**Kick-off: pen type visual fault locator**

Fibre technicians need a pocket tool that sends visible red light into a fibre, so that breaks and sharp bends glow and the far end can be identified. We plan 50,000 a year.

**What it must do**
- Take the 2.5 mm ferrules of SC, FC and ST plugs (IEC 61754-4, -13 and -2).
- Give 650 nm light in two versions, 10 mW and 1 mW at room temperature. The 10 mW version must keep at least 5 mW from -20 to +50 °C.
- Shine steadily or blink at about 2 Hz, and show the user when it is lit.
- Never light up by itself, in a tool bag or when cells go in. The 10 mW version is laser class 3B.
- Run 16 hours at 10 mW on ordinary cells sold anywhere. Users change them without tools; expect a hand twist of up to 1 N m.
- Hang from a plug by its own grip, and pull off with no more than 8 N.

**Limits**
- 200 mm long and 32 mm thick, with everything fitted; 130 g with cells.
- Survive a 1 m fall on concrete.
- Carry a wrist cord up to 0.8 mm thick, with a 50 N jerk.
- Keep dust out of the idle port, with nothing loose to lose. Our repair desk must be able to clean or renew the port's wearing parts without opening the pen.
- Factory cost: 9 euros without cells.

**Shop and suppliers**
We assemble electronics and optics ourselves. Regular suppliers cover die casting, turning and milling, sheet metal, plastic and rubber moulding, extrusion, springs, cold heading, printing, laser welding, plating and anodising, circuit boards, and catalogue optical and electronic parts.

# The design

## What 16 hours ask of the cells

A 650 nm diode for 10 mW takes about 65 mA at 2.3 V, or 0.15 W. Two tired cells give 2 × 0.9 = 1.8 V, which is too little. A step-up converter to 3.3 V is therefore needed: 3.3 V × 65 mA / 0.8 efficiency = 0.27 W from the cells.

An alkaline AA cell holds about 3 Wh at this drain, and an AAA about 1.3 Wh.

| Cells | Result at the brief's limits | Verdict |
|---|---|---|
| Two AAA | 2.6 / 0.27 = 10 h | too short a run |
| Two AA side by side | 2 × 14.5 + two 2 mm walls = 33 mm | too thick |
| Three AA in line, no converter | 151 mm of cells + 66 in front with the strap + 13 behind = 230 mm | too long |
| Two AA in line | 6 / 0.27 = 22 h; 101 mm of cells | taken |

The cells lie in a slim barrel, 18.6 mm across. The electronics and optics sit in a 27.8 mm head.

## A barrel that is also a wire

A plastic barrel would need a contact strip for the return current. A metal one carries it. Brass would weigh about 76 g; with 46 g of cells that leaves 8 g of the 130 g for everything else. Ribbed aluminium weighs 24 g (9,000 mm³ × 2.7 g/cm³).

The bore is 14.9 mm, 0.4 over the largest AA. The barrel is anodised, except for its front neck, front shoulder and rear face, which stay bare for the current. It screws dry into a nickel-plated brass collar at 1.5 N m, above the user's 1 N m. This pulls with 1,500 / (0.2 × 17.5) = 430 N. At the thread relief, the thinnest section, that is 430 / 34 mm² = 13 MPa.

The spring has a rate of 1.7 N/mm (0.6 wire, 6.9 mean diameter, 2.25 coils). From 9.2 free it works at 6.3 mm with the shortest cells and 3.7 mm with the longest, so it presses with 5.0 to 9.5 N.

## Getting light onto a core of a few microns

The diode's lens must focus on a fibre core under 10 microns across. A holder that slides in a sleeve needs 0.04 mm of clearance, so its fit alone cannot centre the beam. The mount is therefore adjusted under power:

- The holder slides in an adjusting sleeve for focus.
- The sleeve slides across the receptacle's flange for centring.
- Both are then laser spot welded.

The receptacle holds a bought fibre stub, pressed in by 4 to 14 microns. A zirconia split sleeve grips both the stub and the customer's ferrule, which stops on the stub 4.7 mm inside the port.

The split sleeve wears and collects dirt, so a screwed nut keeps it in. Up to 1.9 mm of the nut's body stands beyond the shell's bore, for soft-jawed pliers. A notch in the flange sits on a rib of the lower shell and takes the nut's 0.15 N m.

The shells leave 0.6 mm round the adjusting sleeve, and slack wires join diode and board. Neither strains the weld.

## A head that closes round its contents

A head turned from solid bar would waste most of a 28 mm bar, against the cost aim. Two ABS shells, parted on the axis, need no screws: collar, boards and laser lie in seats of the lower shell and the upper one shuts them in. Pegs, a tongue and two snap loops locate the halves, and cement closes the seam.

Two horns reach 3.2 mm past the port's nose and take a fall on that end. The 15 mm gap between them admits the plug's body.

In such a fall the cells push on the contact stud. After about 0.4 mm the front cell's shoulder meets a lug of each shell. The same lugs key the collar against twisting.

## Two switches before any light

One button alone would leave the laser a single long squeeze away from lighting. A latching switch in the tail therefore cuts off the cells. With it on, the laser still starts off. If a plain 0.4 s press on the head's button lit it, one squeeze in a bag would be enough whenever the tail switch was left on. The driver therefore asks for a press code at each lighting: two short presses, then one of 0.4 to 1 s, all within 2 s. One squeeze, however long, is only one of these three presses. Once the laser is lit, further single presses give blinking and off. Of the driver, only the bare board is in the model yet: converter, controller and trimmer are still to be designed in. The button's top lies 0.1 to 0.3 mm below the head's full round form, but the panel about it is sunk 0.7 mm. It therefore stands 0.4 to 0.6 mm proud of the panel, and a flat object can press it.

The tail switch sits behind a silicone boot. A brass cup, pressed into the tail cap, keeps boot, switch and spring together when the cap is off. It also carries current from the barrel's end to the tail board.

## A cap that cannot be lost

Band, strap and dust cap are one TPE moulding. The band's 21.2 mm bore stretches onto a 21.8 mm groove; the cap's 4.1 mm bore grips the 4.3 mm nose. The strap's loop brings the pen to 180 mm.

## Materials and processes at 50,000 a year

| Pieces | Material | Process and what it asks |
|---|---|---|
| Shells, button | ABS | injection moulding: draft, cored walls |
| Dust cap | TPE | injection moulding: strap in one plane, a slide for the bores |
| Tail boot | silicone | compression moulding, parted at its rim |
| Label | PET film | die cut; its seat curves one way only |
| Receptacle, adjusting sleeve, holder | stainless 304, weldable | turned; fitting bores cut with their reference faces |
| Port nut | stainless 303, free cutting | turned and tapped |
| Collar, switch cup | brass C360, nickel plated | turned; faces that take solder |
| Contact stud | brass C260, nickel plated | cold headed |
| Barrel | aluminium 6063-T6 | extruded, sawn, threaded, anodised with masks |
| Tail cap | aluminium 6061-T6 | turned, cross drilled, anodised |
| Three boards | FR4 | etched, routed, reflowed |
| Tail spring | spring steel, nickel plated | coiled |

Bought: laser diode, fibre stub, split sleeve, both switches, LED and its spacer, link pins, cells.

## Order of assembly

1. Weld the diode into its holder. Press the stub into the receptacle, add the split sleeve, align on a power meter and weld. Screw on the nut.
2. Solder stud, link pins and collar to the round contact board, and that to the driver board with its switch and LED. Press the button on the switch's key.
3. Build the tail switch, cup and spring; press them into the tail cap over the boot.
4. Lay boards and laser into the lower shell and solder the three wires. Screw in the barrel while a clamp holds the collar; add cells and tail cap.
5. Test, and set the light output with the trimmer while the head is open.
6. Cement and snap on the upper shell; add the dust cap and label.

## Check against the brief

| Target | Verdict |
|---|---|
| SC, FC, ST plugs | Met: 2.5 mm split sleeve, 2.8 mm mouth |
| 10 and 1 mW; at least 5 mW from -20 to +50 °C | To be tested; estimate 7.5 mW at 50 °C |
| Steady, 2 Hz, indicator | The LED is drawn; steady light and blinking await the driver's circuit, then a test |
| No light by itself | To be tested in a bag and as cells go in, with the tail switch on and off; one squeeze gives only one of the code's three presses, and the tail switch is a separate action |
| 16 h at 10 mW | To be tested; 22 h worked out at 65 mA, but 6 / 0.35 = 17 h at the diode's 85 mA maximum, so the converter's efficiency must be measured; less in frost |
| Cells without tools, 1 N m | Cap unscrews by hand; that the barrel stays put is to be tested |
| Hangs on a plug, off with 8 N | To be tested; the sleeve should grip with 2 to 6 N, and 130 g weighs 1.3 N |
| 200 × 32 mm | Met: 180 × 27.8 mm |
| 130 g | To be weighed; specified at 95 g, of which cells and barrel take 70 g |
| 1 m fall | To be tested |
| Cord, 50 N | Met for a single strand, with 0.9 mm beside the boot: 50 N / 8 mm² = 6 MPa in the cap, which yields near 240, and 50 N / 34 mm² = 1.5 MPa where the collar pulls on the shells, whose ABS yields near 40 |
| Dust, nothing loose | Cap tethered and tight on the nose; sealing to be tested |
| Port serviceable | Met for the split sleeve, once the nut is off; the stub can be cleaned but not renewed |
| 9 euros | Not costed; moulded shells, the barrel as conductor and catalogue parts serve it |

Weak spots that stay open:

- The diode's case runs an estimated 17 to 20 K above the air. At 50 °C that makes 67 to 70 °C, against a limit of 70. If the estimate is for 65 mA, a diode at 85 mA gives 1.3 times the heat and reaches 72 to 76 °C. A better path for the heat, or less current when hot, must be worked out before release.
- The lugs are only 1.8 mm thick and lean on the contact board if they flex, so the fall test matters. The cells' blow on them must be worked out first, and the lugs thickened if it is too much.
- The metal port is connected to the diode's anode, at up to 3.3 V against the barrel. The driver must be designed to stand a short between them.
- The pen is not sealed against water, and the cemented head cannot be repaired, even for a scratched stub. The buyer must be asked whether both will do.

Another I don't accept untested: the tail switch is no key lock, and if it stays on, only the press code keeps the laser dark. Before release, the code must be tried in a bag with the tail switch on, and the class 3B version needs a formal safety assessment, which must also pass the code as its key.

design.py (build123d, millimetres) builds the pieces and their assembly, and ends with product, the parts list, where each made piece names the folder of its shop programs. Its other words: bodies: what moves as one, the first standing still; joins: how the copies of a body hold; joints: a tree, each at 0 in the pose drawn; after: joints that move first; holds_by: the pair that keeps a setting, or hand, or load; stops: copies that meet at the end of a range; springs: their two ends; cables: drawn only; order: each copy with the way it comes from, and how far; show: about six seconds of the product at work; stands: false if it is held, hung or bolted down; comes_out: pulls right out; limbs: a latch, tab or flap that bends as part of its piece; yearly: how many are made in a year; spec: the ratings, loads, sizes and flows of such a product; lead: screwed in along its way; tools: tool points with their payload.

FILE: design.py
"""Pen-type visual fault locator: a 650 nm laser for 2.5 mm fibre plugs, on two AA cells."""
from functools import cache
from math import cos, radians, sin, tan

from build123d import *

LENGTH = 180
HEAD_AT, HEAD_LEN, HEAD_R = 95.5, 71, 13.9  # the head's rear face, from the tail
DRAFT, PRESS, SLIP, SNUG, PLAY = 1, 0.05, 0.04, 0.05, 0.2  # fits, and the room that mouldings leave

# Head; its stations run forward from its rear face
PROFILE = [(0, 10.1), (3, 11.2), (8, 12.4), (16, 13.4), (29, HEAD_R), (44, 13.4), (56, 12.5), (64, 11.3), (HEAD_LEN, 9.4)]
WALL, HORN_WALL = 2, 1.2
NOTCH_AT, NOTCH_W, NOTCH_R = 59.2, 15, 6.5
BAND_AT, BAND_W, BAND_R, GROOVE_R = 50.5, 4.6, 13.1, 10.9
PANEL_FROM, PANEL_TO, PANEL_ANGLE, PANEL_DEPTH = 4.4, 45.2, 37, 0.7
LABEL_AT, LABEL_L, LABEL_W, LABEL_T, LABEL_CORNER = 15.4, 17.8, 9.2, 0.1, 2
LABEL_R, LABEL_TILT, LABEL_Z = 12.2, 5.5, 12.2  # the seat: its radius, its rise toward the nose, its height
BUTTON_AT, BUTTON_L, BUTTON_FRONT, BUTTON_REAR = 32.4, 11.2, 10, 7.6
BUTTON_R, BUTTON_PLAY = 13.6, 0.25
BUTTON_Z, BUTTON_FREE, STROKE = 9.2, 0.8, 0.25  # the top of the button's flange, the room over it, and the switch's stroke
STEM_D, STEM_BORE, STEM_GRIP = 5.3, 3, 1.8  # the button's stem is pressed on the switch's key
LED_AT, LED_HOLE, LED_PITCH, SPACER_L = 41.2, 2.5, 2.54, 8.5
ROOM_FROM, ROOM_TO, RIB = 21.5, 49.1, 1.3
PEG_AT, PEG_Y, PEG_D, PEG_L = 52.4, 8, 2, 3
SNAP_AT, SNAP_W, SNAP_Y, SNAP_T, SNAP_L, SNAP_ROOT, BARB = 26.5, 8, 10.6, 1.2, 4.6, 2.5, 0.3
EYE_W, EYE_H, EYE_Z = 5, 2.2, -3.5  # the window of a snap loop
LIP_IN, LIP_T, LIP_H, LIP_SPANS = 1, 0.9, 0.8, [(9, 18.5), (31.5, 48.5)]  # the tongue along the seam
POSTS = [(x, y) for x in (33.5, 46.3) for y in (-8, 8)]
POST_D, PIN_D = 2.6, 1.2

# Boards
DISC_AT, DISC_D, DISC_T, DISC_GAP = 19, 20, 1.2, 0.6  # the gap to the driver board takes the stud's solder
BOARD_Z, BOARD_T, BOARD_TO, BOARD_W, BOARD_REAR_W, BOARD_STEP = -1.2, 1.6, 48.6, 20, 15.4, 31.4
BOARD_NOTCH_AT, BOARD_NOTCH_W, BOARD_HOLE = 44.6, 8.2, 1.6  # as aligned, the laser lies within 1 along and 0.3 across
LINK_D, LINK_Y, LINK_AT, LINK_Z = 0.6, 4.5, DISC_AT + DISC_T + 2, 1.2  # the two pins between the boards
STUD_D, STUD_H, STUD_SHANK, STUD_HOLE = 4.4, 1, 2, 2.2
SWITCH_W, SWITCH_BODY, SWITCH_H, KEY_D, LEG_PITCH, LEG_SPAN = 6, 3.5, 6, 3.5, 4.5, 9
LEAD_D, LEAD_L, LASER_HOLE, LEAD_HOLE = 0.45, 3, 0.8, 0.9
LASER_PINS = [(-1, 0), (0, 1), (1, 0)]  # cathode, common anode and monitor diode, on the TO-56 circle of 2
WIRE_HOLES = [(43, -4.8), (41.2, -4.2), (43, 4.8)]  # where their wires end

# Laser and port, for the 2.5 mm ferrule of SC, FC and ST plugs (IEC 61754-4, -13, -2)
FERRULE_D, SLEEVE_D, SLEEVE_L = 2.5, 3.2, 8
STUB_L, STUB_TIP, STUB_TAPER = 7.5, 2, 0.6  # the plug's ferrule stops on the stub
STUB_PRESS = 0.015  # the stub is a ferrule of 2.499, tight in any seat that is reamed to H7
BEAM_D, STUB_FLOOR, STUB_DRILL, UNREAMED, STUB_MOUTH = 1.5, 0.5, 2.3, 0.25, 2.8  # the stub's seat
FLANGE_AT, FLANGE_D, FLANGE_T = 55.1, 12, 1
KEYWAY_W, KEYWAY_AT = 2, 5.3  # a notch under the flange takes the nut's torque
PORT_THREAD, PORT_PITCH, BOSS_L, RELIEF_D, RELIEF_W = 6, 0.5, 2.8, 5.3, 1.1
NUT_D, NUT_BODY, NUT_L, NOSE_D, NUT_MOUTH, STEP_D, STEP_L = 8, 5, 11.7, 4.3, 2.8, 5, 0.6
NUT_TAPPED, NUT_SOCKET, NUT_BORE, NUT_LIP = 3.55, 4.3, 3.4, 0.6
ADJUSTER_D, ADJUSTER_L = 8, 5.5
HOLDER_AT, HOLDER_D, HOLDER_L, HOLDER_BORE = 45.8, 6.8, 7.5, 4.6
HEADER_D, HEADER_T, HEADER_IN, CAN_D, CAN_L = 5.6, 1.2, 1.5, 3.6, 2.6  # TO-56 can, sunk in its holder
BRIM_D, BRIM_T = 4.4, 0.25  # the TO-56 can's welded brim, which the holder's bore clears

# Dust cap
CAP_D, CAP_L, CAP_BORE, BAND_BORE = 8.2, 8.8, 4.1, 21.2  # both bores grip by being under size
STRAP_W, STRAP_T, STRAP_ROOT, STRAP_DROP = 5.2, 2.2, 11, 11.8

# Barrel, and the collar that it screws into
BARREL_D, BORE, RIBS, RIB_DEPTH = 18.6, 14.9, 72, 0.25  # the bore takes two IEC LR6 (AA) cells, 14.5 across at most
HEAD_THREAD, HEAD_PITCH, HEAD_DEPTH, HEAD_ROOT = 17.5, 1, 0.55, 0.25
NECK_L, NECK_RELIEF, NECK_ROOT = 11, 2, 16.3
COLLAR_D, COLLAR_L, COLLAR_BORE, COLLAR_CHAMFER, COLLAR_THREAD, COLLAR_ROOT = 20, 13, 16.6, 0.4, 17.6, 0.16
LUG_W, LUG_Z = 5, 4.5  # a lug of each shell keys the collar, and stops the cells in a fall
CELL_L = 50.3

# Tail, from its end
TAIL_D, TAIL_L, TAIL_R, RECESS_D, RECESS_MOUTH, RECESS_DEPTH = 18.6, 12, 0.6, 12.6, 14.2, 3.1
LANYARD_AT, LANYARD_D, LANYARD_TURN = 2.3, 1.6, 27
TAIL_THREAD, TAIL_PITCH, TAIL_RELIEF, TAIL_ROOT = 17, 0.5, 1.1, 16.3
TAIL_UNDERCUT = 17.2  # the cap's thread relief clears the barrel's crests once both are anodised
TAIL_GAP = 0.2  # the cap stops on the switch cup's flange, short of the barrel's shoulder and end
BOOT_AT, BOOT_D, BOOT_R = 0.5, 10.8, 0.5
BOOT_WALL, BOOT_HOLE, BOOT_RIM_D, BOOT_RIM_T, BOOT_SEAT_D, TAIL_FLOOR = 1, 11, 14.6, 0.7, 15, 3.8
CUP_AT, CUP_D, CUP_BORE, CUP_FLANGE_D, CUP_FLANGE_T = 4.4, 14.4, 12, 16.2, 1.6
TAIL_DISC_AT, TAIL_DISC_D, TAIL_DISC_T = 8, 14.2, 0.8
CLICK_W, CLICK_BODY, CLICK_H, CLICK_KEY, CLICK_SPAN, CLICK_STROKE = 8, 3.5, 6, 4, 10.6, 1.5  # the latching switch
SPRING_D, SPRING_WIRE, SPRING_FREE = 7.5, 0.6, 9.2

COLLAR_AT, LUG_L = DISC_AT - COLLAR_L, COLLAR_L - NECK_L
BARREL_AT = CUP_AT + CUP_FLANGE_T
BARREL_L = HEAD_AT + COLLAR_AT + NECK_L - BARREL_AT
TAIL_NECK, TAIL_STEP = TAIL_L + TAIL_GAP - BARREL_AT, BARREL_AT - TAIL_GAP
CELLS_AT = HEAD_AT + DISC_AT - STUD_H - 2 * CELL_L
SPRING_AT = TAIL_DISC_AT + TAIL_DISC_T
SPRING_L, CUP_L = CELLS_AT - SPRING_AT, TAIL_DISC_AT - CUP_AT
NUT_AT = FLANGE_AT + FLANGE_T
CAP_AT = NUT_AT + NUT_BODY + STEP_L
STUB_AT, SLEEVE_AT, DIODE_AT = FLANGE_AT + STUB_FLOOR, NUT_AT + BOSS_L, HOLDER_AT + HEADER_IN
UP = (Align.CENTER, Align.CENTER, Align.MIN)
DOWN = (Align.CENTER, Align.CENTER, Align.MAX)
ALONG = Rot(0, 90, 0)  # lays a turned piece along the pen
LABEL_PLACE = Pos(LABEL_AT, 0, LABEL_Z) * Rot(0, -LABEL_TILT, 0)
BUTTON_PLACE = Pos(BUTTON_AT, 0, BUTTON_Z)
LED_LEADS = [(0, -LED_PITCH / 2), (0, LED_PITCH / 2)]
PEGS = [(PEG_AT, -PEG_Y), (PEG_AT, PEG_Y)]
FRONT, REAR, ABOVE = [1, 0, 0], [-1, 0, 0], [0, 0, 1]


def section(points, plane=Plane.XZ):
    """A face through these corners, to be revolved, swept or extruded."""
    with BuildSketch(plane) as half:
        with BuildLine():
            Polyline(points, close=True)
        make_face()
    return half.sketch


def helix(root_r, root_w, top_r, turns):
    """The turns of the head's 60 degree thread, along Z from 0: root_w wide at root_r, and wider toward top_r."""
    top_w = root_w + 2 * abs(top_r - root_r) * tan(radians(30))
    tooth = section([(root_r, -root_w / 2), (top_r, -top_w / 2), (top_r, top_w / 2), (root_r, root_w / 2)])
    turn = sweep(tooth, Edge.make_helix(HEAD_PITCH, HEAD_PITCH, root_r), is_frenet=True, mode=Mode.PRIVATE)
    return [Pos(0, 0, k * HEAD_PITCH) * turn for k in range(turns)]


@cache
def half_plan(inset):
    """Half the head's outline, or one that lies inset within it."""
    with BuildSketch() as plan:
        with BuildLine():
            side = Spline([(x, r - inset) for x, r in PROFILE])
            Polyline(side @ 0, (0, 0), (HEAD_LEN, 0), side @ 1)
        make_face()
    return plan.sketch


@cache
def spindle(inset=0.0):
    """The head's round form, or one that lies inset under it."""
    with BuildPart() as form:
        revolve(half_plan(inset), Axis.X)
    return Rot(-90, 0, 0) * form.part


def rod(radius, start=0.0, end=HEAD_LEN):
    """A cylinder on the head's axis."""
    return Solid.make_cylinder(radius, end - start, Plane.YZ.offset(start))


def notch(grow=0.0):
    """The room between the horns, above the parting."""
    with BuildPart() as room:
        with BuildSketch(Plane.XY.offset(-1)):
            with Locations((NOTCH_AT + 15, 0)):
                RectangleRounded(30 + 2 * grow, NOTCH_W + 2 * grow, NOTCH_R + grow)
        extrude(amount=HEAD_R + 2, taper=-DRAFT)
    return room.part


def button_plan(grow, z):
    """The button's four-sided outline, grown all round."""
    x, front, rear = BUTTON_L / 2 + grow, BUTTON_FRONT / 2 + grow, BUTTON_REAR / 2 + grow
    with BuildSketch(Plane.XY.offset(z)) as plan:
        Polygon([(-x, -rear), (x, -front), (x, front), (-x, rear)], align=None)
        fillet(plan.vertices(), max(1 + grow, 0.6))
    return plan.sketch


@cache
def half_head():
    """The outside of a shell, solid: two horns and the band's groove."""
    with BuildPart() as head:
        add(spindle())
        add(notch(), mode=Mode.SUBTRACT)
        Box(3 * HEAD_LEN, 40, 20, align=UP, mode=Mode.INTERSECT)
        fillet([e for e in head.edges() if e.center().X > NOTCH_AT - 1 and e.center().Z > 0.1], 0.6)
        revolve(section([(BAND_AT, GROOVE_R), (BAND_AT - 0.1, 15), (BAND_AT + BAND_W + 0.1, 15), (BAND_AT + BAND_W, GROOVE_R)], Plane.XY), Axis.X, mode=Mode.SUBTRACT)
    return head.part


def pocket(x0, x1, y0, y1):
    """A drafted pocket that rises from the parting."""
    with BuildPart() as room:
        with BuildSketch(Plane.XY.offset(-1)):
            with Locations(((x0 + x1) / 2, (y0 + y1) / 2)):
                RectangleRounded(x1 - x0, y1 - y0, 0.5)
        extrude(amount=HEAD_R + 1, taper=DRAFT)
    return room.part


def rounded(room, radius):
    """A room with the edges of its roof rounded."""
    with BuildPart() as part:
        add(room)
        fillet([e for e in part.faces().sort_by(Axis.Z)[-1].edges() if e.center().Z > 0], radius)
    return part.part


def rib(x0, x1, width, z):
    """A drafted rib on the middle plane, from z out into the wall."""
    with BuildPart() as part:
        with BuildSketch(Plane.XY.offset(GROOVE_R - 0.4)):
            with Locations(((x0 + x1) / 2, 0)):
                Rectangle(x1 - x0, width)
        extrude(amount=z - GROOVE_R + 0.4, taper=DRAFT / 2)
    return part.part


def flange_rib(z):
    """A rib across the slot of the laser's flange."""
    return rib(FLANGE_AT - 0.4, NUT_AT + 0.4, KEYWAY_W - 0.1, z)


def tongue(inset, thickness, play):
    """The strips along both rims, below the parting."""
    with BuildPart() as strips:
        with BuildSketch() as plan:
            for x0, x1 in LIP_SPANS:
                with Locations(((x0 + x1) / 2, 0)):
                    Rectangle(x1 - x0 + 2 * play, 2 * HEAD_R)
            add(half_plan(inset), mode=Mode.INTERSECT)
            add(half_plan(inset + thickness), mode=Mode.SUBTRACT)
        extrude(amount=LIP_H + play, dir=(0, 0, -1))
        mirror(about=Plane.XZ)
    return strips.part


@cache
def half_shell():
    """What both shells share: the board's room, the seats of barrel, collar, round board and laser, and hollow horns."""
    neck, collar, ledge, flange = BARREL_D / 2 + 0.15, COLLAR_D / 2 + SNUG, DISC_D / 2 - 1.4, FLANGE_D / 2 + PLAY
    shoulder, disc_to, cradle, nut = COLLAR_AT - SNUG, DISC_AT + DISC_T + SNUG, ADJUSTER_D / 2 + 0.6, NUT_D / 2 + 0.15
    hollow = [(COLLAR_AT + 3, collar), (COLLAR_AT + 4, collar + 0.35), (DISC_AT - 3.5, collar + 1), (DISC_AT - 3, collar)]  # keeps the wall even
    seats = [(-1, 0), (-1, neck), (shoulder, neck), (shoulder, collar), *hollow, (disc_to, collar), (disc_to, ledge), (ROOM_FROM + 1, ledge),
             (ROOM_FROM + 1, cradle), (FLANGE_AT, cradle), (FLANGE_AT, nut), (NOTCH_AT + 4, nut), (NOTCH_AT + 4, 0)]
    horn = (pocket(BAND_AT + BAND_W + HORN_WALL, HEAD_LEN - 4, flange + 1, HEAD_R) & spindle(HORN_WALL)) - notch(HORN_WALL)
    with BuildPart() as shell:
        add(half_head())
        revolve(section(seats, Plane.XY.rotated((-90, 0, 0))), Axis.X, mode=Mode.SUBTRACT)
        add(rounded(pocket(ROOM_FROM, ROOM_TO, -HEAD_R, HEAD_R) & spindle(WALL), 0.8), mode=Mode.SUBTRACT)
        add(rounded(pocket(ROOM_TO + RIB, FLANGE_AT - RIB, 2 - PEG_Y, PEG_Y - 2) & rod(GROOVE_R - RIB), 0.4), mode=Mode.SUBTRACT)
        add(pocket(FLANGE_AT - PLAY, NUT_AT + PLAY, -flange, flange) & rod(GROOVE_R - RIB), mode=Mode.SUBTRACT)
        add([horn, horn.mirror(Plane.XZ)], mode=Mode.SUBTRACT)
        add(rib(DISC_AT - LUG_L + 0.15, DISC_AT - SNUG, LUG_W - 2 * SNUG, LUG_Z))
    return shell.part


def label_seat(radius):
    """The cylinder on which the label lies, about the label's own origin."""
    return Pos(0, 0, -LABEL_R) * rod(radius, -LABEL_L, LABEL_L)


@cache
def make_upper_shell():
    with BuildPart() as panel:
        for z, more in ((5, 0), (15, 0.6)):
            with BuildSketch(Plane.XY.offset(z)):
                with Locations(((PANEL_FROM + PANEL_TO) / 2, 0)):
                    RectangleRounded(PANEL_TO - PANEL_FROM + more, 2 * z * tan(radians(PANEL_ANGLE)), 3)
        loft()
        add(spindle(PANEL_DEPTH), mode=Mode.SUBTRACT)
    with BuildPart() as recess:
        with BuildSketch(Plane.XY.offset(-3)):
            RectangleRounded(LABEL_L + 0.3, LABEL_W + 0.3, LABEL_CORNER + 0.15)
        extrude(amount=5)
        add(label_seat(LABEL_R), mode=Mode.SUBTRACT)
    with BuildPart() as inner:
        extrude(BUTTON_PLACE * button_plan(BUTTON_PLAY + 1.15, BUTTON_FREE), amount=4, taper=-DRAFT)  # the button's guide
        with BuildSketch(Plane.XY.offset(BOARD_Z + PLAY)):  # posts that keep the board on its pins
            with Locations(POSTS):
                Circle(POST_D / 2 - 0.1)
        with BuildSketch(Plane.XY.offset(SNAP_ROOT)):  # roots of the snap loops
            with Locations((SNAP_AT, SNAP_Y - SNAP_T + 2), (SNAP_AT, SNAP_T - SNAP_Y - 2)):
                Rectangle(SNAP_W, 4)
        extrude(amount=13, taper=-DRAFT / 2)
        add(rod(HEAD_R - WALL + 0.3), mode=Mode.INTERSECT)
    with BuildPart() as shell:
        add(half_shell())
        add(panel.part, mode=Mode.SUBTRACT)
        chamfer(shell.faces().filter_by(GeomType.REVOLUTION).sort_by(SortBy.AREA)[-1].inner_wires()[0].edges(), 0.55)
        add(LABEL_PLACE * recess.part, mode=Mode.SUBTRACT)
        add(inner.part)
        extrude(BUTTON_PLACE * button_plan(BUTTON_PLAY + 0.05, -1), amount=7, taper=DRAFT / 2, mode=Mode.SUBTRACT)
        with Locations((LED_AT, 0, BUTTON_Z + 2)):
            Cylinder(LED_HOLE / 2, 3, align=UP, mode=Mode.SUBTRACT)
            Cone(1.7, LED_HOLE / 2 + 0.2, 1.2, align=UP, mode=Mode.SUBTRACT)
        with Locations(PEGS):
            Cone(PEG_D / 2 - PEG_L * tan(radians(DRAFT)), PEG_D / 2, PEG_L, align=DOWN)
        with BuildSketch(Plane.XY.offset(SNAP_ROOT)):  # snap loops
            with Locations((SNAP_AT, SNAP_Y - SNAP_T / 2), (SNAP_AT, SNAP_T / 2 - SNAP_Y)):
                Rectangle(SNAP_W, SNAP_T)
        extrude(amount=-SNAP_ROOT - SNAP_L, taper=DRAFT / 2)
        with Locations((SNAP_AT, SNAP_Y, EYE_Z), (SNAP_AT, -SNAP_Y, EYE_Z)):
            Box(EYE_W, 3, EYE_H, align=UP, mode=Mode.SUBTRACT)
        add([tongue(LIP_IN, LIP_T, 0), flange_rib(FLANGE_D / 2 + 2 * SNUG)])
    return shell.part


@cache
def make_lower_shell():
    socket = (PEG_D + PLAY) / 2
    with BuildPart() as inner:
        with BuildSketch(Plane.XY.offset(BOARD_Z - BOARD_T)):  # the board's posts
            with Locations(POSTS):
                Circle(POST_D / 2)
        with BuildSketch():  # pads behind the barbs
            with Locations((SNAP_AT, SNAP_Y + 2), (SNAP_AT, -SNAP_Y - 2)):
                Rectangle(EYE_W, 4)
        extrude(amount=-10, taper=-DRAFT / 2)
        add(rod(HEAD_R - WALL + 0.3), mode=Mode.INTERSECT)
        with Locations([(x, y, BOARD_Z - BOARD_T) for x, y in POSTS]):
            Cylinder(PIN_D / 2, BOARD_T - 0.1, align=UP)
        for side in (1, -1):  # barbs, low and ramped at 45 degrees so that they strip off the core
            barb = [(SNAP_Y + 0.2, EYE_Z - 0.2), (SNAP_Y - BARB, EYE_Z + BARB), (SNAP_Y - BARB, EYE_Z + 0.7), (SNAP_Y + 0.2, EYE_Z + 2)]
            extrude(section([(side * y, z) for y, z in barb], Plane.YZ.offset(SNAP_AT)), amount=EYE_W / 2 - 0.3, both=True)
    with BuildPart() as shell:
        add(Rot(180, 0, 0) * (half_shell() + flange_rib(KEYWAY_AT - 0.3)))
        add(inner.part)
        with Locations(PEGS):
            Cone(socket - (PEG_L + 0.5) * tan(radians(DRAFT)), socket, PEG_L + 0.5, align=DOWN, mode=Mode.SUBTRACT)
        add(strap_root(PLAY) - rod(GROOVE_R), mode=Mode.SUBTRACT)
        add(tongue(LIP_IN - SNUG, 2 * WALL, PLAY), mode=Mode.SUBTRACT)
    return shell.part


def strap_root(play):
    """The flare from band to strap, as a prism; with play, its channel under the nose."""
    x0, x1 = BAND_AT + BAND_W - 0.5, CAP_AT
    with BuildPart() as root:
        with BuildSketch(Plane.XY.offset(-8)):
            Polygon([(x0, -STRAP_ROOT / 2 - play), (x1, -STRAP_W / 2 - 0.2 - play), (x1, STRAP_W / 2 + 0.2 + play), (x0, STRAP_ROOT / 2 + play)], align=None)
        extrude(amount=-8)
    return root.part


def crown(depth):
    """The cone of the button's top, or one that lies depth under it."""
    return Solid.make_cone(BUTTON_R + 0.25 - depth, BUTTON_R - 0.25 - depth, 20, Plane((-10, 0, -BUTTON_Z), x_dir=(0, 0, -1), z_dir=(1, 0, 0)))

def make_button():
    key = BOARD_Z + SWITCH_H - BUTTON_Z
    with BuildPart() as symbol:
        with BuildSketch():
            Circle(2.3)
            Circle(1.85, mode=Mode.SUBTRACT)
            Rectangle(2.2, 0.45)
        extrude(amount=6)
        add(crown(0.15), mode=Mode.SUBTRACT)
    with BuildPart() as hollow:
        extrude(button_plan(-1, -1), amount=6, taper=DRAFT)
        add(crown(1.3), mode=Mode.INTERSECT)
        fillet(hollow.faces().sort_by(Axis.Z)[-1].edges(), 0.4)
    with BuildPart() as button:
        extrude(button_plan(0, 0), amount=6, taper=DRAFT)
        add(crown(0), mode=Mode.INTERSECT)
        fillet(button.faces().sort_by(Axis.Z)[-1].edges(), 0.4)
        extrude(button_plan(0.8, 0), amount=-1)  # flange
        add([symbol.part, hollow.part], mode=Mode.SUBTRACT)
        with BuildSketch(Plane.XY.offset(key - STEM_GRIP)):  # stem
            Circle(STEM_D / 2)
            Circle(STEM_BORE / 2, mode=Mode.SUBTRACT)
        extrude(amount=BUTTON_R - BUTTON_Z - 1 - key + STEM_GRIP, taper=-DRAFT / 2)
        with Locations((0, 0, key)):
            Cylinder((KEY_D - PRESS) / 2, STEM_GRIP, align=DOWN, mode=Mode.SUBTRACT)
    return button.part


def make_label():
    # flat film that a thumb presses into its seat; curved beforehand here
    with BuildPart() as label:
        with BuildSketch(Plane.XY.offset(-3)):
            RectangleRounded(LABEL_L, LABEL_W, LABEL_CORNER)
        extrude(amount=5)
        add(label_seat(LABEL_R + LABEL_T), mode=Mode.INTERSECT)
        add(label_seat(LABEL_R), mode=Mode.SUBTRACT)
    return label.part

def make_dust_cap():
    """Band, strap and cap in one, in the head's coordinates."""
    turn = LENGTH - HEAD_AT - (STRAP_DROP + STRAP_T) / 2
    with BuildPart() as cap:
        with BuildLine(Plane.XZ) as path:
            Line((CAP_AT + CAP_L - 1, 0), (turn, 0))
            ThreePointArc((turn, 0), (turn + STRAP_DROP / 2, -STRAP_DROP / 2), (turn, -STRAP_DROP))
            Line((turn, -STRAP_DROP), (CAP_AT - 1, -STRAP_DROP))
        with BuildSketch(Plane.YZ.offset(CAP_AT + CAP_L - 1)):
            RectangleRounded(STRAP_W, STRAP_T, 0.4)
        sweep(path=path.line)
        with BuildSketch(Plane.XZ) as band:
            with Locations((BAND_AT + BAND_W / 2, BAND_R / 2)):
                Rectangle(BAND_W, BAND_R)
            fillet(band.vertices().group_by(Axis.Y)[-1], 0.4)
        revolve(axis=Axis.X)
        add(strap_root(0) & rod(BAND_R - 0.1))
        add(rod(BAND_BORE / 2, 0, CAP_AT), mode=Mode.SUBTRACT)
        with BuildSketch(Plane.XZ) as cup:
            with Locations((CAP_AT + CAP_L / 2, CAP_D / 4)):
                Rectangle(CAP_L, CAP_D / 2)
            fillet(cup.vertices().group_by(Axis.Y)[-1], 0.8)
        revolve(axis=Axis.X)
        add(rod(CAP_BORE / 2, CAP_AT, NUT_AT + NUT_L + 0.4), mode=Mode.SUBTRACT)
    return cap.part


def turned(points):
    """A round piece about Z, from (diameter, z) corners."""
    with BuildPart() as piece:
        revolve(section([(d / 2, z) for d, z in points]), Axis.Z)
    return piece.part


def rib_outline():
    """The barrel's extruded outline."""
    corners = [(-0.45, BARREL_D / 2 - RIB_DEPTH), (-0.2, BARREL_D / 2), (0.2, BARREL_D / 2), (0.45, BARREL_D / 2 - RIB_DEPTH)]
    return [(r * cos(a), r * sin(a)) for k in range(RIBS) for share, r in corners for a in [radians(360 * (k + share) / RIBS)]]


@cache
def make_barrel():
    """From its tail end. Threads: M17 x 0.5 behind, and M17.5 x 1 in front."""
    neck, relief = BARREL_L - NECK_L, TAIL_NECK - TAIL_RELIEF
    with BuildPart() as barrel:
        with BuildSketch(Plane.XY.offset(TAIL_NECK)):
            Polygon(rib_outline(), align=None)
            Circle(BORE / 2, mode=Mode.SUBTRACT)
        extrude(amount=neck - TAIL_NECK)
        add(turned([(BORE, 0), (TAIL_ROOT, 0), (TAIL_THREAD, 0.35), (TAIL_THREAD, relief), (TAIL_ROOT, relief), (TAIL_ROOT, TAIL_NECK), (BORE, TAIL_NECK)]))
        nose = turned([(BORE, neck), (NECK_ROOT, neck), (NECK_ROOT, neck + NECK_RELIEF), (HEAD_THREAD, neck + NECK_RELIEF),
                       (HEAD_THREAD, BARREL_L - 0.6), (NECK_ROOT, BARREL_L), (BORE, BARREL_L)])
        add(nose - [Pos(0, 0, neck + 1) * turn for turn in helix(HEAD_THREAD / 2 - HEAD_DEPTH, HEAD_ROOT, HEAD_THREAD / 2 + 0.05, NECK_L)])
    return barrel.part


@cache
def make_collar():
    """The barrel's shoulder is drawn against its rear face; the round board is soldered on its front."""
    with BuildPart() as collar:
        add(turned([(COLLAR_BORE + 2 * COLLAR_CHAMFER, 0), (COLLAR_D, 0), (COLLAR_D, COLLAR_L), (COLLAR_BORE, COLLAR_L), (COLLAR_BORE, COLLAR_CHAMFER)]))
        add([Pos(0, 0, -1.5 * HEAD_PITCH) * turn for turn in helix(COLLAR_THREAD / 2, COLLAR_ROOT, COLLAR_BORE / 2 - 0.05, COLLAR_L + 3)], mode=Mode.SUBTRACT)
        with Locations((0, 0, COLLAR_L)):
            Box(COLLAR_D + 1, LUG_W, LUG_L, align=DOWN, mode=Mode.SUBTRACT)
    return collar.part


def make_tail_cap():
    seat, relief = CUP_FLANGE_D - PRESS, TAIL_STEP + TAIL_RELIEF
    with BuildPart() as cap:
        add(turned([(RECESS_MOUTH, 0), (TAIL_D, 0), (TAIL_D, TAIL_L), (TAIL_THREAD + 0.1, TAIL_L), (TAIL_THREAD, TAIL_L - 0.05),
                    (TAIL_THREAD, relief), (TAIL_UNDERCUT, relief), (TAIL_UNDERCUT, TAIL_STEP),
                    (seat, TAIL_STEP), (seat, CUP_AT), (BOOT_SEAT_D, CUP_AT), (BOOT_SEAT_D, TAIL_FLOOR), (BOOT_HOLE, TAIL_FLOOR), (BOOT_HOLE, RECESS_DEPTH),
                    (RECESS_D, RECESS_DEPTH), (RECESS_D, (RECESS_MOUTH - RECESS_D) / 2)]))
        fillet(cap.edges().group_by(Axis.Z)[0].sort_by(SortBy.RADIUS)[-1], TAIL_R)
        with Locations(Pos(0, 0, LANYARD_AT) * Rot(0, -90, 0)):
            Cylinder(LANYARD_D / 2, TAIL_D, align=UP, mode=Mode.SUBTRACT)
    return cap.part


def make_boot():
    """The disc in the tail: a soft cup over the switch, with a pip on its key. The switch cup squeezes its rim."""
    rim, inside, roof, pip = TAIL_FLOOR + BOOT_RIM_T, BOOT_D - 2 * BOOT_WALL, BOOT_AT + BOOT_WALL, TAIL_DISC_AT - CLICK_H
    with BuildPart() as boot:
        add(turned([(0, BOOT_AT), (BOOT_D, BOOT_AT), (BOOT_D, TAIL_FLOOR), (BOOT_RIM_D, TAIL_FLOOR), (BOOT_RIM_D, rim), (inside + 0.2, rim),
                    (inside, roof), (CLICK_KEY + 1, roof), (CLICK_KEY, pip), (0, pip)]))
        fillet(boot.edges().group_by(Axis.Z)[0], BOOT_R)
    return boot.part


def make_switch_cup():
    """Pressed into the cap on a knurl, it keeps the boot in; the tail board is seated on its rim, and the barrel's bare end bears on its flange."""
    return turned([(CUP_BORE, 0), (CUP_FLANGE_D - 0.3, 0), (CUP_FLANGE_D, 0.3), (CUP_FLANGE_D, CUP_FLANGE_T), (CUP_D, CUP_FLANGE_T), (CUP_D, CUP_L), (CUP_BORE, CUP_L)])


def make_tail_board():
    return Cylinder(TAIL_DISC_D / 2, TAIL_DISC_T, align=UP)


def make_spring():
    return turned([(SPRING_D - 2 * SPRING_WIRE, 0), (SPRING_D, 0), (SPRING_D, SPRING_L), (SPRING_D - 2 * SPRING_WIRE, SPRING_L)])


def make_port_nut():
    return turned([(PORT_THREAD, 0), (NUT_D, 0), (NUT_D, NUT_BODY - 0.3), (NUT_D - 0.6, NUT_BODY), (STEP_D, NUT_BODY),
                   (STEP_D, NUT_BODY + STEP_L), (NOSE_D, NUT_BODY + STEP_L), (NOSE_D, NUT_L - 0.2), (NOSE_D - 0.4, NUT_L),
                   (NUT_MOUTH, NUT_L), (NUT_MOUTH, NUT_L - NUT_LIP), (NUT_BORE, NUT_L - NUT_LIP), (NUT_BORE, NUT_SOCKET),
                   (PORT_THREAD - PORT_PITCH, NUT_SOCKET), (PORT_THREAD - PORT_PITCH, NUT_TAPPED), (PORT_THREAD, NUT_TAPPED)])


def make_receptacle():
    tip, root, bore, reamed = FLANGE_T + BOSS_L, FLANGE_T + RELIEF_W, FERRULE_D - STUB_PRESS, STUB_FLOOR + UNREAMED
    lead_in = (STUB_MOUTH - bore) / 2 / tan(radians(30))
    with BuildPart() as receptacle:
        add(turned([(BEAM_D, 0), (FLANGE_D, 0), (FLANGE_D, FLANGE_T), (RELIEF_D, FLANGE_T), (RELIEF_D, root), (PORT_THREAD, root),
                    (PORT_THREAD, tip - 0.3), (PORT_THREAD - 0.6, tip), (STUB_MOUTH, tip), (bore, tip - lead_in), (bore, reamed),
                    (STUB_DRILL, reamed), (STUB_DRILL, STUB_FLOOR), (BEAM_D, STUB_FLOOR)]))
        with BuildSketch():
            with Locations((KEYWAY_AT + 1, 0)):
                SlotCenterToCenter(2, KEYWAY_W)
        extrude(amount=FLANGE_T, mode=Mode.SUBTRACT)
    return receptacle.part


def tube(bore, d, length):
    with BuildPart() as piece:
        Cylinder(d / 2, length, align=UP)
        Cylinder(bore / 2, length, align=UP, mode=Mode.SUBTRACT)
    return piece.part


def make_adjusting_sleeve():
    return tube(HOLDER_D, ADJUSTER_D, ADJUSTER_L)


def make_diode_holder():
    d, seat, floor = HOLDER_D - SLIP, HEADER_D + SLIP, HEADER_IN + HEADER_T
    return turned([(seat, 0), (d, 0), (d, HOLDER_L), (HOLDER_BORE, HOLDER_L), (HOLDER_BORE, floor), (seat, floor)])


def make_contact_stud():
    return turned([(0, 0), (STUD_D - 0.6, 0), (STUD_D, 0.3), (STUD_D, STUD_H), (STUD_SHANK, STUD_H), (STUD_SHANK, STUD_H + DISC_T), (0, STUD_H + DISC_T)])


def board_outline():
    side = [(DISC_AT + DISC_T + DISC_GAP, BOARD_REAR_W / 2), (BOARD_STEP - 1, BOARD_REAR_W / 2), (BOARD_STEP, BOARD_W / 2), (BOARD_TO, BOARD_W / 2),
            (BOARD_TO, BOARD_NOTCH_W / 2), (BOARD_NOTCH_AT, BOARD_NOTCH_W / 2)]
    with BuildSketch() as outline:
        Polygon([(x, -y) for x, y in side] + side[::-1], align=None)
        fillet([v for v in outline.vertices() if v.X > LINK_AT], 0.8)
        with Locations(POSTS):
            Circle(BOARD_HOLE / 2, mode=Mode.SUBTRACT)
    return outline.sketch


def make_driver_board():
    with BuildPart() as board:
        extrude(board_outline(), amount=BOARD_T)
        with Locations(*[(LED_AT, y) for _, y in LED_LEADS], (LINK_AT, LINK_Y), (LINK_AT, -LINK_Y)):
            Hole(LEAD_HOLE / 2)
        with Locations(WIRE_HOLES):
            Hole(LASER_HOLE / 2)
    return board.part


def make_contact_board():
    with BuildPart() as board:
        add(tube(STUD_HOLE, DISC_D, DISC_T))
        with Locations((-LINK_Z, LINK_Y), (-LINK_Z, -LINK_Y)):
            Hole(LEAD_HOLE / 2)
    return board.part


def make_link_pin():
    start = (DISC_AT - LINK_AT - 0.3, 0, LINK_Z)
    with BuildPart() as pin:
        with BuildLine():
            FilletPolyline(start, (0, 0, LINK_Z), (0, 0, BOARD_Z - BOARD_T - 0.5), radius=LINK_D)
        with BuildSketch(Plane(start, z_dir=FRONT)):
            Circle(LINK_D / 2)
        sweep()
    return pin.part


def make_laser_diode():
    """A TO-56 can with a lens; its three leads are clipped, and stay straight."""
    with BuildPart() as diode:
        add(ALONG * turned([(0, 0), (HEADER_D, 0), (HEADER_D, HEADER_T), (BRIM_D, HEADER_T), (BRIM_D, HEADER_T + BRIM_T),
                            (CAN_D, HEADER_T + BRIM_T), (CAN_D, HEADER_T + CAN_L), (0, HEADER_T + CAN_L)]))
        with Locations((HEADER_T + CAN_L, 0, 0)):
            Sphere(1)
        with BuildSketch(Plane.YZ):
            with Locations(LASER_PINS):
                Circle(LEAD_D / 2)
        extrude(amount=-LEAD_L)
    return diode.part


def make_split_sleeve():
    with BuildPart() as sleeve:
        add(tube(FERRULE_D, SLEEVE_D, SLEEVE_L))
        with Locations((SLEEVE_D / 2, 0)):
            Box(1.5, 0.4, SLEEVE_L, align=UP, mode=Mode.SUBTRACT)
    return sleeve.part


def make_stub():
    return turned([(0, 0), (STUB_TIP, 0), (FERRULE_D, STUB_TAPER), (FERRULE_D, STUB_L - STUB_TAPER), (STUB_TIP, STUB_L), (0, STUB_L)])


def switch(width, height, key, stroke, span, legs):
    """The body of a surface-mount push switch, with the room for its key."""
    with BuildPart() as body:
        Box(width, width, height, align=UP)
        with Locations([(x, 0) for x in legs]):
            Box(0.7, span, 0.3, align=UP)
        with Locations((0, 0, height)):
            Cylinder(key / 2 + 0.05, 1 + stroke, align=DOWN, mode=Mode.SUBTRACT)
    return body.part


def make_switch():
    return switch(SWITCH_W, SWITCH_BODY, KEY_D, STROKE, LEG_SPAN, (-LEG_PITCH / 2, LEG_PITCH / 2))


def make_switch_key():
    return Cylinder(KEY_D / 2, SWITCH_H - SWITCH_BODY + 1, align=DOWN)


def make_tail_switch():
    return switch(CLICK_W, CLICK_BODY, CLICK_KEY, CLICK_STROKE, CLICK_SPAN, [0])


def make_tail_key():
    return Cylinder(CLICK_KEY / 2, CLICK_H - CLICK_BODY + 1, align=UP)


def make_led():
    with BuildPart() as led:
        add(turned([(0, 0), (3.8, 0), (3.8, 1), (3, 1), (3, 3.7), (0, 3.7)]))
        with Locations((0, 0, 3.7)):
            Sphere(1.5)
        with Locations(LED_LEADS):
            Box(0.45, 0.45, SPACER_L + BOARD_T + 0.5, align=DOWN)
    return led.part


def make_spacer():
    with BuildPart() as spacer:
        Cylinder(2, SPACER_L, align=UP)
        with Locations(LED_LEADS):
            Hole(LEAD_HOLE / 2)
    return spacer.part


def make_cell():
    return turned([(0, 0), (13.5, 0), (14.3, 0.5), (14.3, 48.6), (13.5, 49.1), (5.1, 49.1), (5.1, CELL_L), (0, CELL_L)])


def tail(x):
    return Pos(x, 0, HEAD_R) * ALONG


def head(x=0.0, y=0.0, z=0.0):
    return Pos(HEAD_AT + x, y, HEAD_R + z)


def point(x, y, z):
    return [HEAD_AT + x, y, HEAD_R + z]


def laser_wire(pin, hole):
    """A slack stranded wire from a lead of the laser down into the board, so that neither strains the other."""
    (y, z), (x1, y1) = pin, hole
    tip, side = DIODE_AT - LEAD_L + 0.3, 1 if y1 > 0 else -1
    return {"d": 0.6, "finish": "white plastic", "through": [
        ["pen", point(tip, y, z), [0, y, z]],
        ["pen", point((tip + x1) / 2 + 0.3, (y + y1) / 2, 1.2 + 2.5 * z), [x1 - tip, 4 * side, 0]],
        ["pen", point(x1, y1, BOARD_Z), [0, 0, -1]]]}


if __name__ == "__main__":
    assembly = Compound(children=[
        head() * make_lower_shell(),  # Lower shell-1
        head() * make_upper_shell(),  # Upper shell-1
        head() * BUTTON_PLACE * make_button(),  # Button-1
        head() * LABEL_PLACE * make_label(),  # Label-1
        head() * make_dust_cap(),  # Dust cap-1
        head(NUT_AT) * ALONG * make_port_nut(),  # Port nut-1
        head(SLEEVE_AT) * ALONG * make_split_sleeve(),  # Split sleeve-1
        head(STUB_AT) * ALONG * make_stub(),  # Fibre stub-1
        head(FLANGE_AT) * ALONG * make_receptacle(),  # Receptacle-1
        head(FLANGE_AT - ADJUSTER_L) * ALONG * make_adjusting_sleeve(),  # Adjusting sleeve-1
        head(HOLDER_AT) * ALONG * make_diode_holder(),  # Diode holder-1
        head(DIODE_AT) * make_laser_diode(),  # Laser diode-1
        head(z=BOARD_Z - BOARD_T) * make_driver_board(),  # Driver board-1
        head(BUTTON_AT, z=BOARD_Z) * make_switch(),  # Switch-1
        head(BUTTON_AT, z=BOARD_Z + SWITCH_H) * make_switch_key(),  # Switch key-1
        head(LED_AT, z=BOARD_Z) * make_spacer(),  # LED spacer-1
        head(LED_AT, z=BOARD_Z + SPACER_L) * make_led(),  # LED-1
        head(DISC_AT) * ALONG * make_contact_board(),  # Contact board-1
        head(DISC_AT - STUD_H) * ALONG * make_contact_stud(),  # Contact stud-1
        *[head(LINK_AT, y) * make_link_pin() for y in (LINK_Y, -LINK_Y)],  # Link pin
        head(COLLAR_AT) * ALONG * make_collar(),  # Collar-1
        tail(BARREL_AT) * make_barrel(),  # Barrel-1
        *[tail(CELLS_AT + k * CELL_L) * make_cell() for k in range(2)],  # Cell
        tail(0) * Rot(0, 0, -LANYARD_TURN) * make_tail_cap(),  # Tail cap-1
        tail(0) * make_boot(),  # Tail boot-1
        tail(CUP_AT) * make_switch_cup(),  # Switch cup-1
        tail(TAIL_DISC_AT) * make_tail_board(),  # Tail board-1
        tail(TAIL_DISC_AT) * Rot(0, 180, 0) * make_tail_switch(),  # Tail switch-1
        tail(TAIL_DISC_AT - CLICK_H) * make_tail_key(),  # Tail key-1
        tail(SPRING_AT) * make_spring(),  # Tail spring-1
    ])

product = {
    "name": "Pen-type visual fault locator",
    "yearly": 50000,
    "pieces": {
        "Lower shell": {"folder": "lower_shell", "material": "ABS", "finish": "#26262a plastic"},
        "Upper shell": {"folder": "upper_shell", "material": "ABS", "finish": "#26262a plastic"},
        "Button": {"folder": "button", "material": "ABS", "finish": "#26262a plastic"},
        "Label": {"folder": "label", "material": "PET", "finish": "#2fb560 plastic"},
        "Dust cap": {"folder": "dust_cap", "material": "TPE", "finish": "#2f9a28 plastic"},
        "Port nut": {"folder": "port_nut", "material": "stainless steel 303", "finish": "stainless steel",
                     "threads": [{"male": False, "d": PORT_THREAD, "pitch": PORT_PITCH, "from": [0, 0, 0], "to": [0, 0, NUT_TAPPED]}]},
        "Receptacle": {"folder": "receptacle", "material": "stainless steel 304", "finish": "stainless steel",
                       "threads": [{"male": True, "d": PORT_THREAD, "pitch": PORT_PITCH, "from": [0, 0, FLANGE_T + RELIEF_W], "to": [0, 0, FLANGE_T + BOSS_L]}]},
        "Adjusting sleeve": {"folder": "adjusting_sleeve", "material": "stainless steel 304", "finish": "stainless steel"},
        "Diode holder": {"folder": "diode_holder", "material": "stainless steel 304", "finish": "stainless steel"},
        "Driver board": {"folder": "driver_board", "material": "FR4", "finish": "green plastic"},
        "Contact board": {"folder": "contact_board", "material": "FR4", "finish": "green plastic"},
        "Contact stud": {"folder": "contact_stud", "material": "brass C260", "finish": "nickel"},
        # The current returns by collar, barrel, switch cup, tail switch and spring: the barrel's shoulder, front thread and tail end are masked bare.
        "Collar": {"folder": "collar", "material": "brass C360", "finish": "nickel"},

        "Barrel": {"folder": "barrel", "material": "aluminium 6063-T6", "finish": "#1f1f21 anodised aluminium",
                   "threads": [{"male": True, "d": TAIL_THREAD, "pitch": TAIL_PITCH, "from": [0, 0, 0], "to": [0, 0, TAIL_NECK - TAIL_RELIEF]}]},
        "Tail cap": {"folder": "tail_cap", "material": "aluminium 6061-T6", "finish": "#1f1f21 anodised aluminium",
                     "threads": [{"male": False, "d": TAIL_THREAD, "pitch": TAIL_PITCH, "from": [0, 0, TAIL_STEP + TAIL_RELIEF], "to": [0, 0, TAIL_L]}]},
        "Tail boot": {"folder": "tail_boot", "material": "silicone", "finish": "black rubber"},
        "Switch cup": {"folder": "switch_cup", "material": "brass C360", "finish": "nickel"},
        "Tail board": {"folder": "tail_board", "material": "FR4", "finish": "green plastic"},
        "Tail spring": {"folder": "tail_spring", "material": "spring steel", "finish": "nickel"},
        "Split sleeve": {"bought": "zirconia split sleeve 2.5 x 3.2 x 8", "material": "ceramic", "finish": "white plastic"},
        "Fibre stub": {"bought": "zirconia ferrule 2.5 x 7.5 with single-mode fibre, polished", "material": "ceramic", "finish": "white plastic"},
        "Laser diode": {"bought": "laser diode TO-56 650 nm 30 mW 2.3 V 65 mA typical, 85 mA at most, 70 C, with aspheric lens cap and monitor photodiode", "finish": "gold", "grams": 0.3},
        "Switch": {"bought": "tactile switch 6 x 6 x 6 SMD 12 V 50 mA 2.6 N", "finish": "light grey plastic", "grams": 0.2},
        "Switch key": {"bought": "tactile switch 6 x 6 x 6 SMD 12 V 50 mA 2.6 N", "finish": "black plastic", "grams": 0.05},
        "Tail switch": {"bought": "push-on push-off torch switch 8 x 8 x 6 SMD 30 V 1 A 4 N", "finish": "black plastic", "grams": 0.4},
        "Tail key": {"bought": "push-on push-off torch switch 8 x 8 x 6 SMD 30 V 1 A 4 N", "finish": "white plastic", "grams": 0.05},
        "LED": {"bought": "red LED 3 mm 2 V 2 mA, long leads", "finish": "#e8323c plastic", "grams": 0.15},
        "LED spacer": {"bought": "nylon LED spacer 4 x 8.5", "material": "PA6", "finish": "white plastic"},
        "Link pin": {"bought": "right-angle solder pin 0.6, tinned", "material": "brass C260", "finish": "tin"},
        "Cell": {"bought": "CELL AA", "grams": 23},
    },

    "bodies": {
        "pen": ["Lower shell-1"],
        "button": ["Button-1", "Switch key-1"],
        "nut": ["Port nut-1"],
        "tail cap": ["Tail cap-1", "Tail boot-1", "Switch cup-1", "Tail board-1", "Tail switch-1", "Tail spring-1"],
        "tail key": ["Tail key-1"],
        "cells": ["Cell-1", "Cell-2"],
    },
    "joins": [
        ["Upper shell-1", "Lower shell-1", "glue"],  # solvent cement on tongue and pegs, once the whole pen has passed its test
        ["Upper shell-1", "Lower shell-1", "snap"],
        ["Button-1", "Switch key-1", "press"],
        ["Label-1", "Upper shell-1", "glue"],
        ["Fibre stub-1", "Receptacle-1", "press"],
        ["Split sleeve-1", "Fibre stub-1", "press"],  # it springs open a few microns and grips with 2 to 6 N
        ["Laser diode-1", "Diode holder-1", "weld"],
        ["Adjusting sleeve-1", "Receptacle-1", "weld"],  # three laser spots each, once the beam is on the core
        ["Diode holder-1", "Adjusting sleeve-1", "weld"],
        ["Switch-1", "Driver board-1", "solder"],
        ["LED-1", "Driver board-1", "solder"],
        *[[pin, board, "solder"] for pin in ("Link pin-1", "Link pin-2") for board in ("Contact board-1", "Driver board-1")],
        *[[piece, "Contact board-1", "solder"] for piece in ("Contact stud-1", "Collar-1")],
        *[[piece, "Tail board-1", "solder"] for piece in ("Tail switch-1", "Switch cup-1", "Tail spring-1")],
        ["Switch cup-1", "Tail cap-1", "press"],
    ],
    "joints": [
        {"name": "press", "type": "slide", "on": "pen", "moves": "button", "at": point(BUTTON_AT, 0, BUTTON_Z), "axis": [0, 0, -1], "range": [0, STROKE]},
        {"name": "unscrew_nut", "type": "screw", "on": "pen", "moves": "nut", "at": point(NUT_AT, 0, 0), "axis": FRONT, "pitch": PORT_PITCH,
         "range": [0, 2160], "comes_out": True, "after": {"uncap": 120}, "holds_by": ["Port nut-1", "Receptacle-1"]},  # dry, at 0.15 N m with soft-jawed pliers
        {"name": "unscrew", "type": "screw", "on": "pen", "moves": "tail cap", "at": [0, 0, HEAD_R], "axis": REAR, "pitch": TAIL_PITCH,
         "range": [0, 4320], "comes_out": True, "holds_by": ["Switch cup-1", "Barrel-1"]},
        {"name": "push", "type": "slide", "on": "tail cap", "moves": "tail key", "at": [TAIL_DISC_AT - CLICK_H, 0, HEAD_R], "axis": FRONT,
         "range": [0, CLICK_STROKE]},  # the master switch: one push through the boot connects the cells, the next cuts them off
        {"name": "unload", "type": "slide", "on": "pen", "moves": "cells", "at": [CELLS_AT, 0, HEAD_R], "axis": REAR,
         "range": [0, BARREL_L], "comes_out": True, "after": {"unscrew": 4320}},
    ],
    "stops": [
        {"joint": "press", "at": STROKE, "between": ["Switch key-1", "Switch-1"]},
        {"joint": "unscrew_nut", "at": 0, "between": ["Port nut-1", "Receptacle-1"]},
        {"joint": "unscrew", "at": 0, "between": ["Switch cup-1", "Barrel-1"]},
        {"joint": "push", "at": CLICK_STROKE, "between": ["Tail key-1", "Tail switch-1"]},
        {"joint": "unload", "at": 0, "between": ["Cell-2", "Contact stud-1"]},
    ],
    # The cap is pulled off the nose and its whole strap bends
    "limbs": [{"name": "uncap", "of": "Dust cap-1", "box": [[CAP_AT - 0.01, -6, -14], [LENGTH - HEAD_AT + 1, 6, 6]],
               "at": point(CAP_AT, 0, -STRAP_DROP), "axis": [0, 1, 0], "range": [0, 120]}],
    "springs": [{"copy": "Tail spring-1", "from": ["tail cap", [SPRING_AT, 0, HEAD_R]], "to": ["cells", [CELLS_AT, 0, HEAD_R]]}],
    "cables": [laser_wire(pin, hole) for pin, hole in zip(LASER_PINS, WIRE_HOLES)],
    "order": [
        {"group": "source", "steps": [{"put": ["Diode holder-1"]}, {"put": ["Laser diode-1"], "from": REAR, "travel": 10}]},
        {"group": "laser", "steps": [
            {"put": ["Receptacle-1"]},
            {"put": ["Fibre stub-1"], "from": FRONT, "travel": 10},
            {"put": ["Split sleeve-1"], "from": FRONT, "travel": 10},  # it holds the power meter's plug while the beam is aligned
            {"put": ["Adjusting sleeve-1"], "from": REAR, "travel": 10},
            {"put": ["@source"], "from": REAR, "travel": 10},
            {"put": ["Port nut-1"], "from": FRONT, "travel": 15}]},
        {"group": "contact", "steps": [
            {"put": ["Contact board-1"]},
            {"put": ["Contact stud-1"], "from": REAR, "travel": 5},
            {"put": ["Link pin-1", "Link pin-2"], "from": FRONT, "travel": 5},
            {"put": ["Collar-1"], "from": REAR, "travel": 5}]},
        {"group": "works", "steps": [
            {"put": ["Driver board-1"]},
            {"put": ["Switch-1", "Switch key-1"], "from": ABOVE, "travel": 10},
            {"put": ["LED spacer-1"], "from": ABOVE, "travel": 10},
            {"put": ["LED-1"], "from": ABOVE, "travel": 15},
            {"put": ["@contact"], "from": ABOVE, "travel": 15},
            {"put": ["Button-1"], "from": ABOVE, "travel": 15}]},
        {"group": "clicker", "steps": [
            {"put": ["Tail board-1"]},
            {"put": ["Tail switch-1", "Tail key-1"], "from": REAR, "travel": 10},
            {"put": ["Switch cup-1"], "from": REAR, "travel": 10},
            {"put": ["Tail spring-1"], "from": FRONT, "travel": 10}]},
        {"group": "tail", "steps": [
            {"put": ["Tail cap-1"]},
            {"put": ["Tail boot-1"], "from": FRONT, "travel": 15},
            {"put": ["@clicker"], "from": FRONT, "travel": 15}]},
        {"put": ["Lower shell-1"]},
        {"put": ["@works"], "from": ABOVE, "travel": 20},
        {"put": ["@laser"], "from": ABOVE, "travel": 25},  # then its three wires are soldered
        {"put": ["Barrel-1"], "from": REAR, "travel": DISC_AT, "lead": HEAD_PITCH, "at": [0, 0, HEAD_R]},  # dry, at 1.5 N m, while a clamp holds the collar
        {"put": ["Cell-2"], "from": REAR, "travel": 115},
        {"put": ["Cell-1"], "from": REAR, "travel": 65},
        {"put": ["@tail"], "from": REAR, "travel": 15},  # the open pen is tested, and its trimmer set on a power meter
        {"put": ["Upper shell-1"], "from": ABOVE, "travel": 25},
        {"put": ["Dust cap-1"], "from": FRONT, "travel": 25},
        {"put": ["Label-1"], "from": ABOVE, "travel": 5},
    ],
    "show": [
        {"move": {"uncap": 75}, "seconds": 1},
        {"move": {"push": CLICK_STROKE}, "seconds": 0.2}, {"move": {"push": 0}, "seconds": 0.2},
        *[{"move": {"press": at}, "seconds": 0.15} for at in (STROKE, 0, STROKE, 0)],  # the press code: two short presses, then a long one
        {"move": {"press": STROKE}, "seconds": 0.5}, {"move": {"press": 0}, "light": True, "seconds": 1.2},
        {"move": {"press": STROKE}, "seconds": 0.3}, {"move": {"press": 0}, "light": False, "seconds": 0.25},
        *[{"light": on, "seconds": 0.25} for on in (True, False, True, False, True)],
        {"move": {"press": STROKE}, "seconds": 0.3}, {"move": {"press": 0}, "light": False, "seconds": 0.2},
        {"move": {"uncap": 0}, "seconds": 1},
    ],
    "stands": False,
    "spec": {
        "size": [LENGTH, None, None], "grams": 95, "volts": 3, "watts": 0.27,
        "run_hours": 30,
        "mates": [["Port nut-1", "2.5 mm ferrule of SC, FC and ST plugs"]],
        "swap": {"pull": REAR, "grip": "Barrel-1", "tools": False},  # the port has no latch: only friction holds the plug
        "amps": {"Barrel-1": 0.14, "Contact stud-1": 0.14},
    },
}
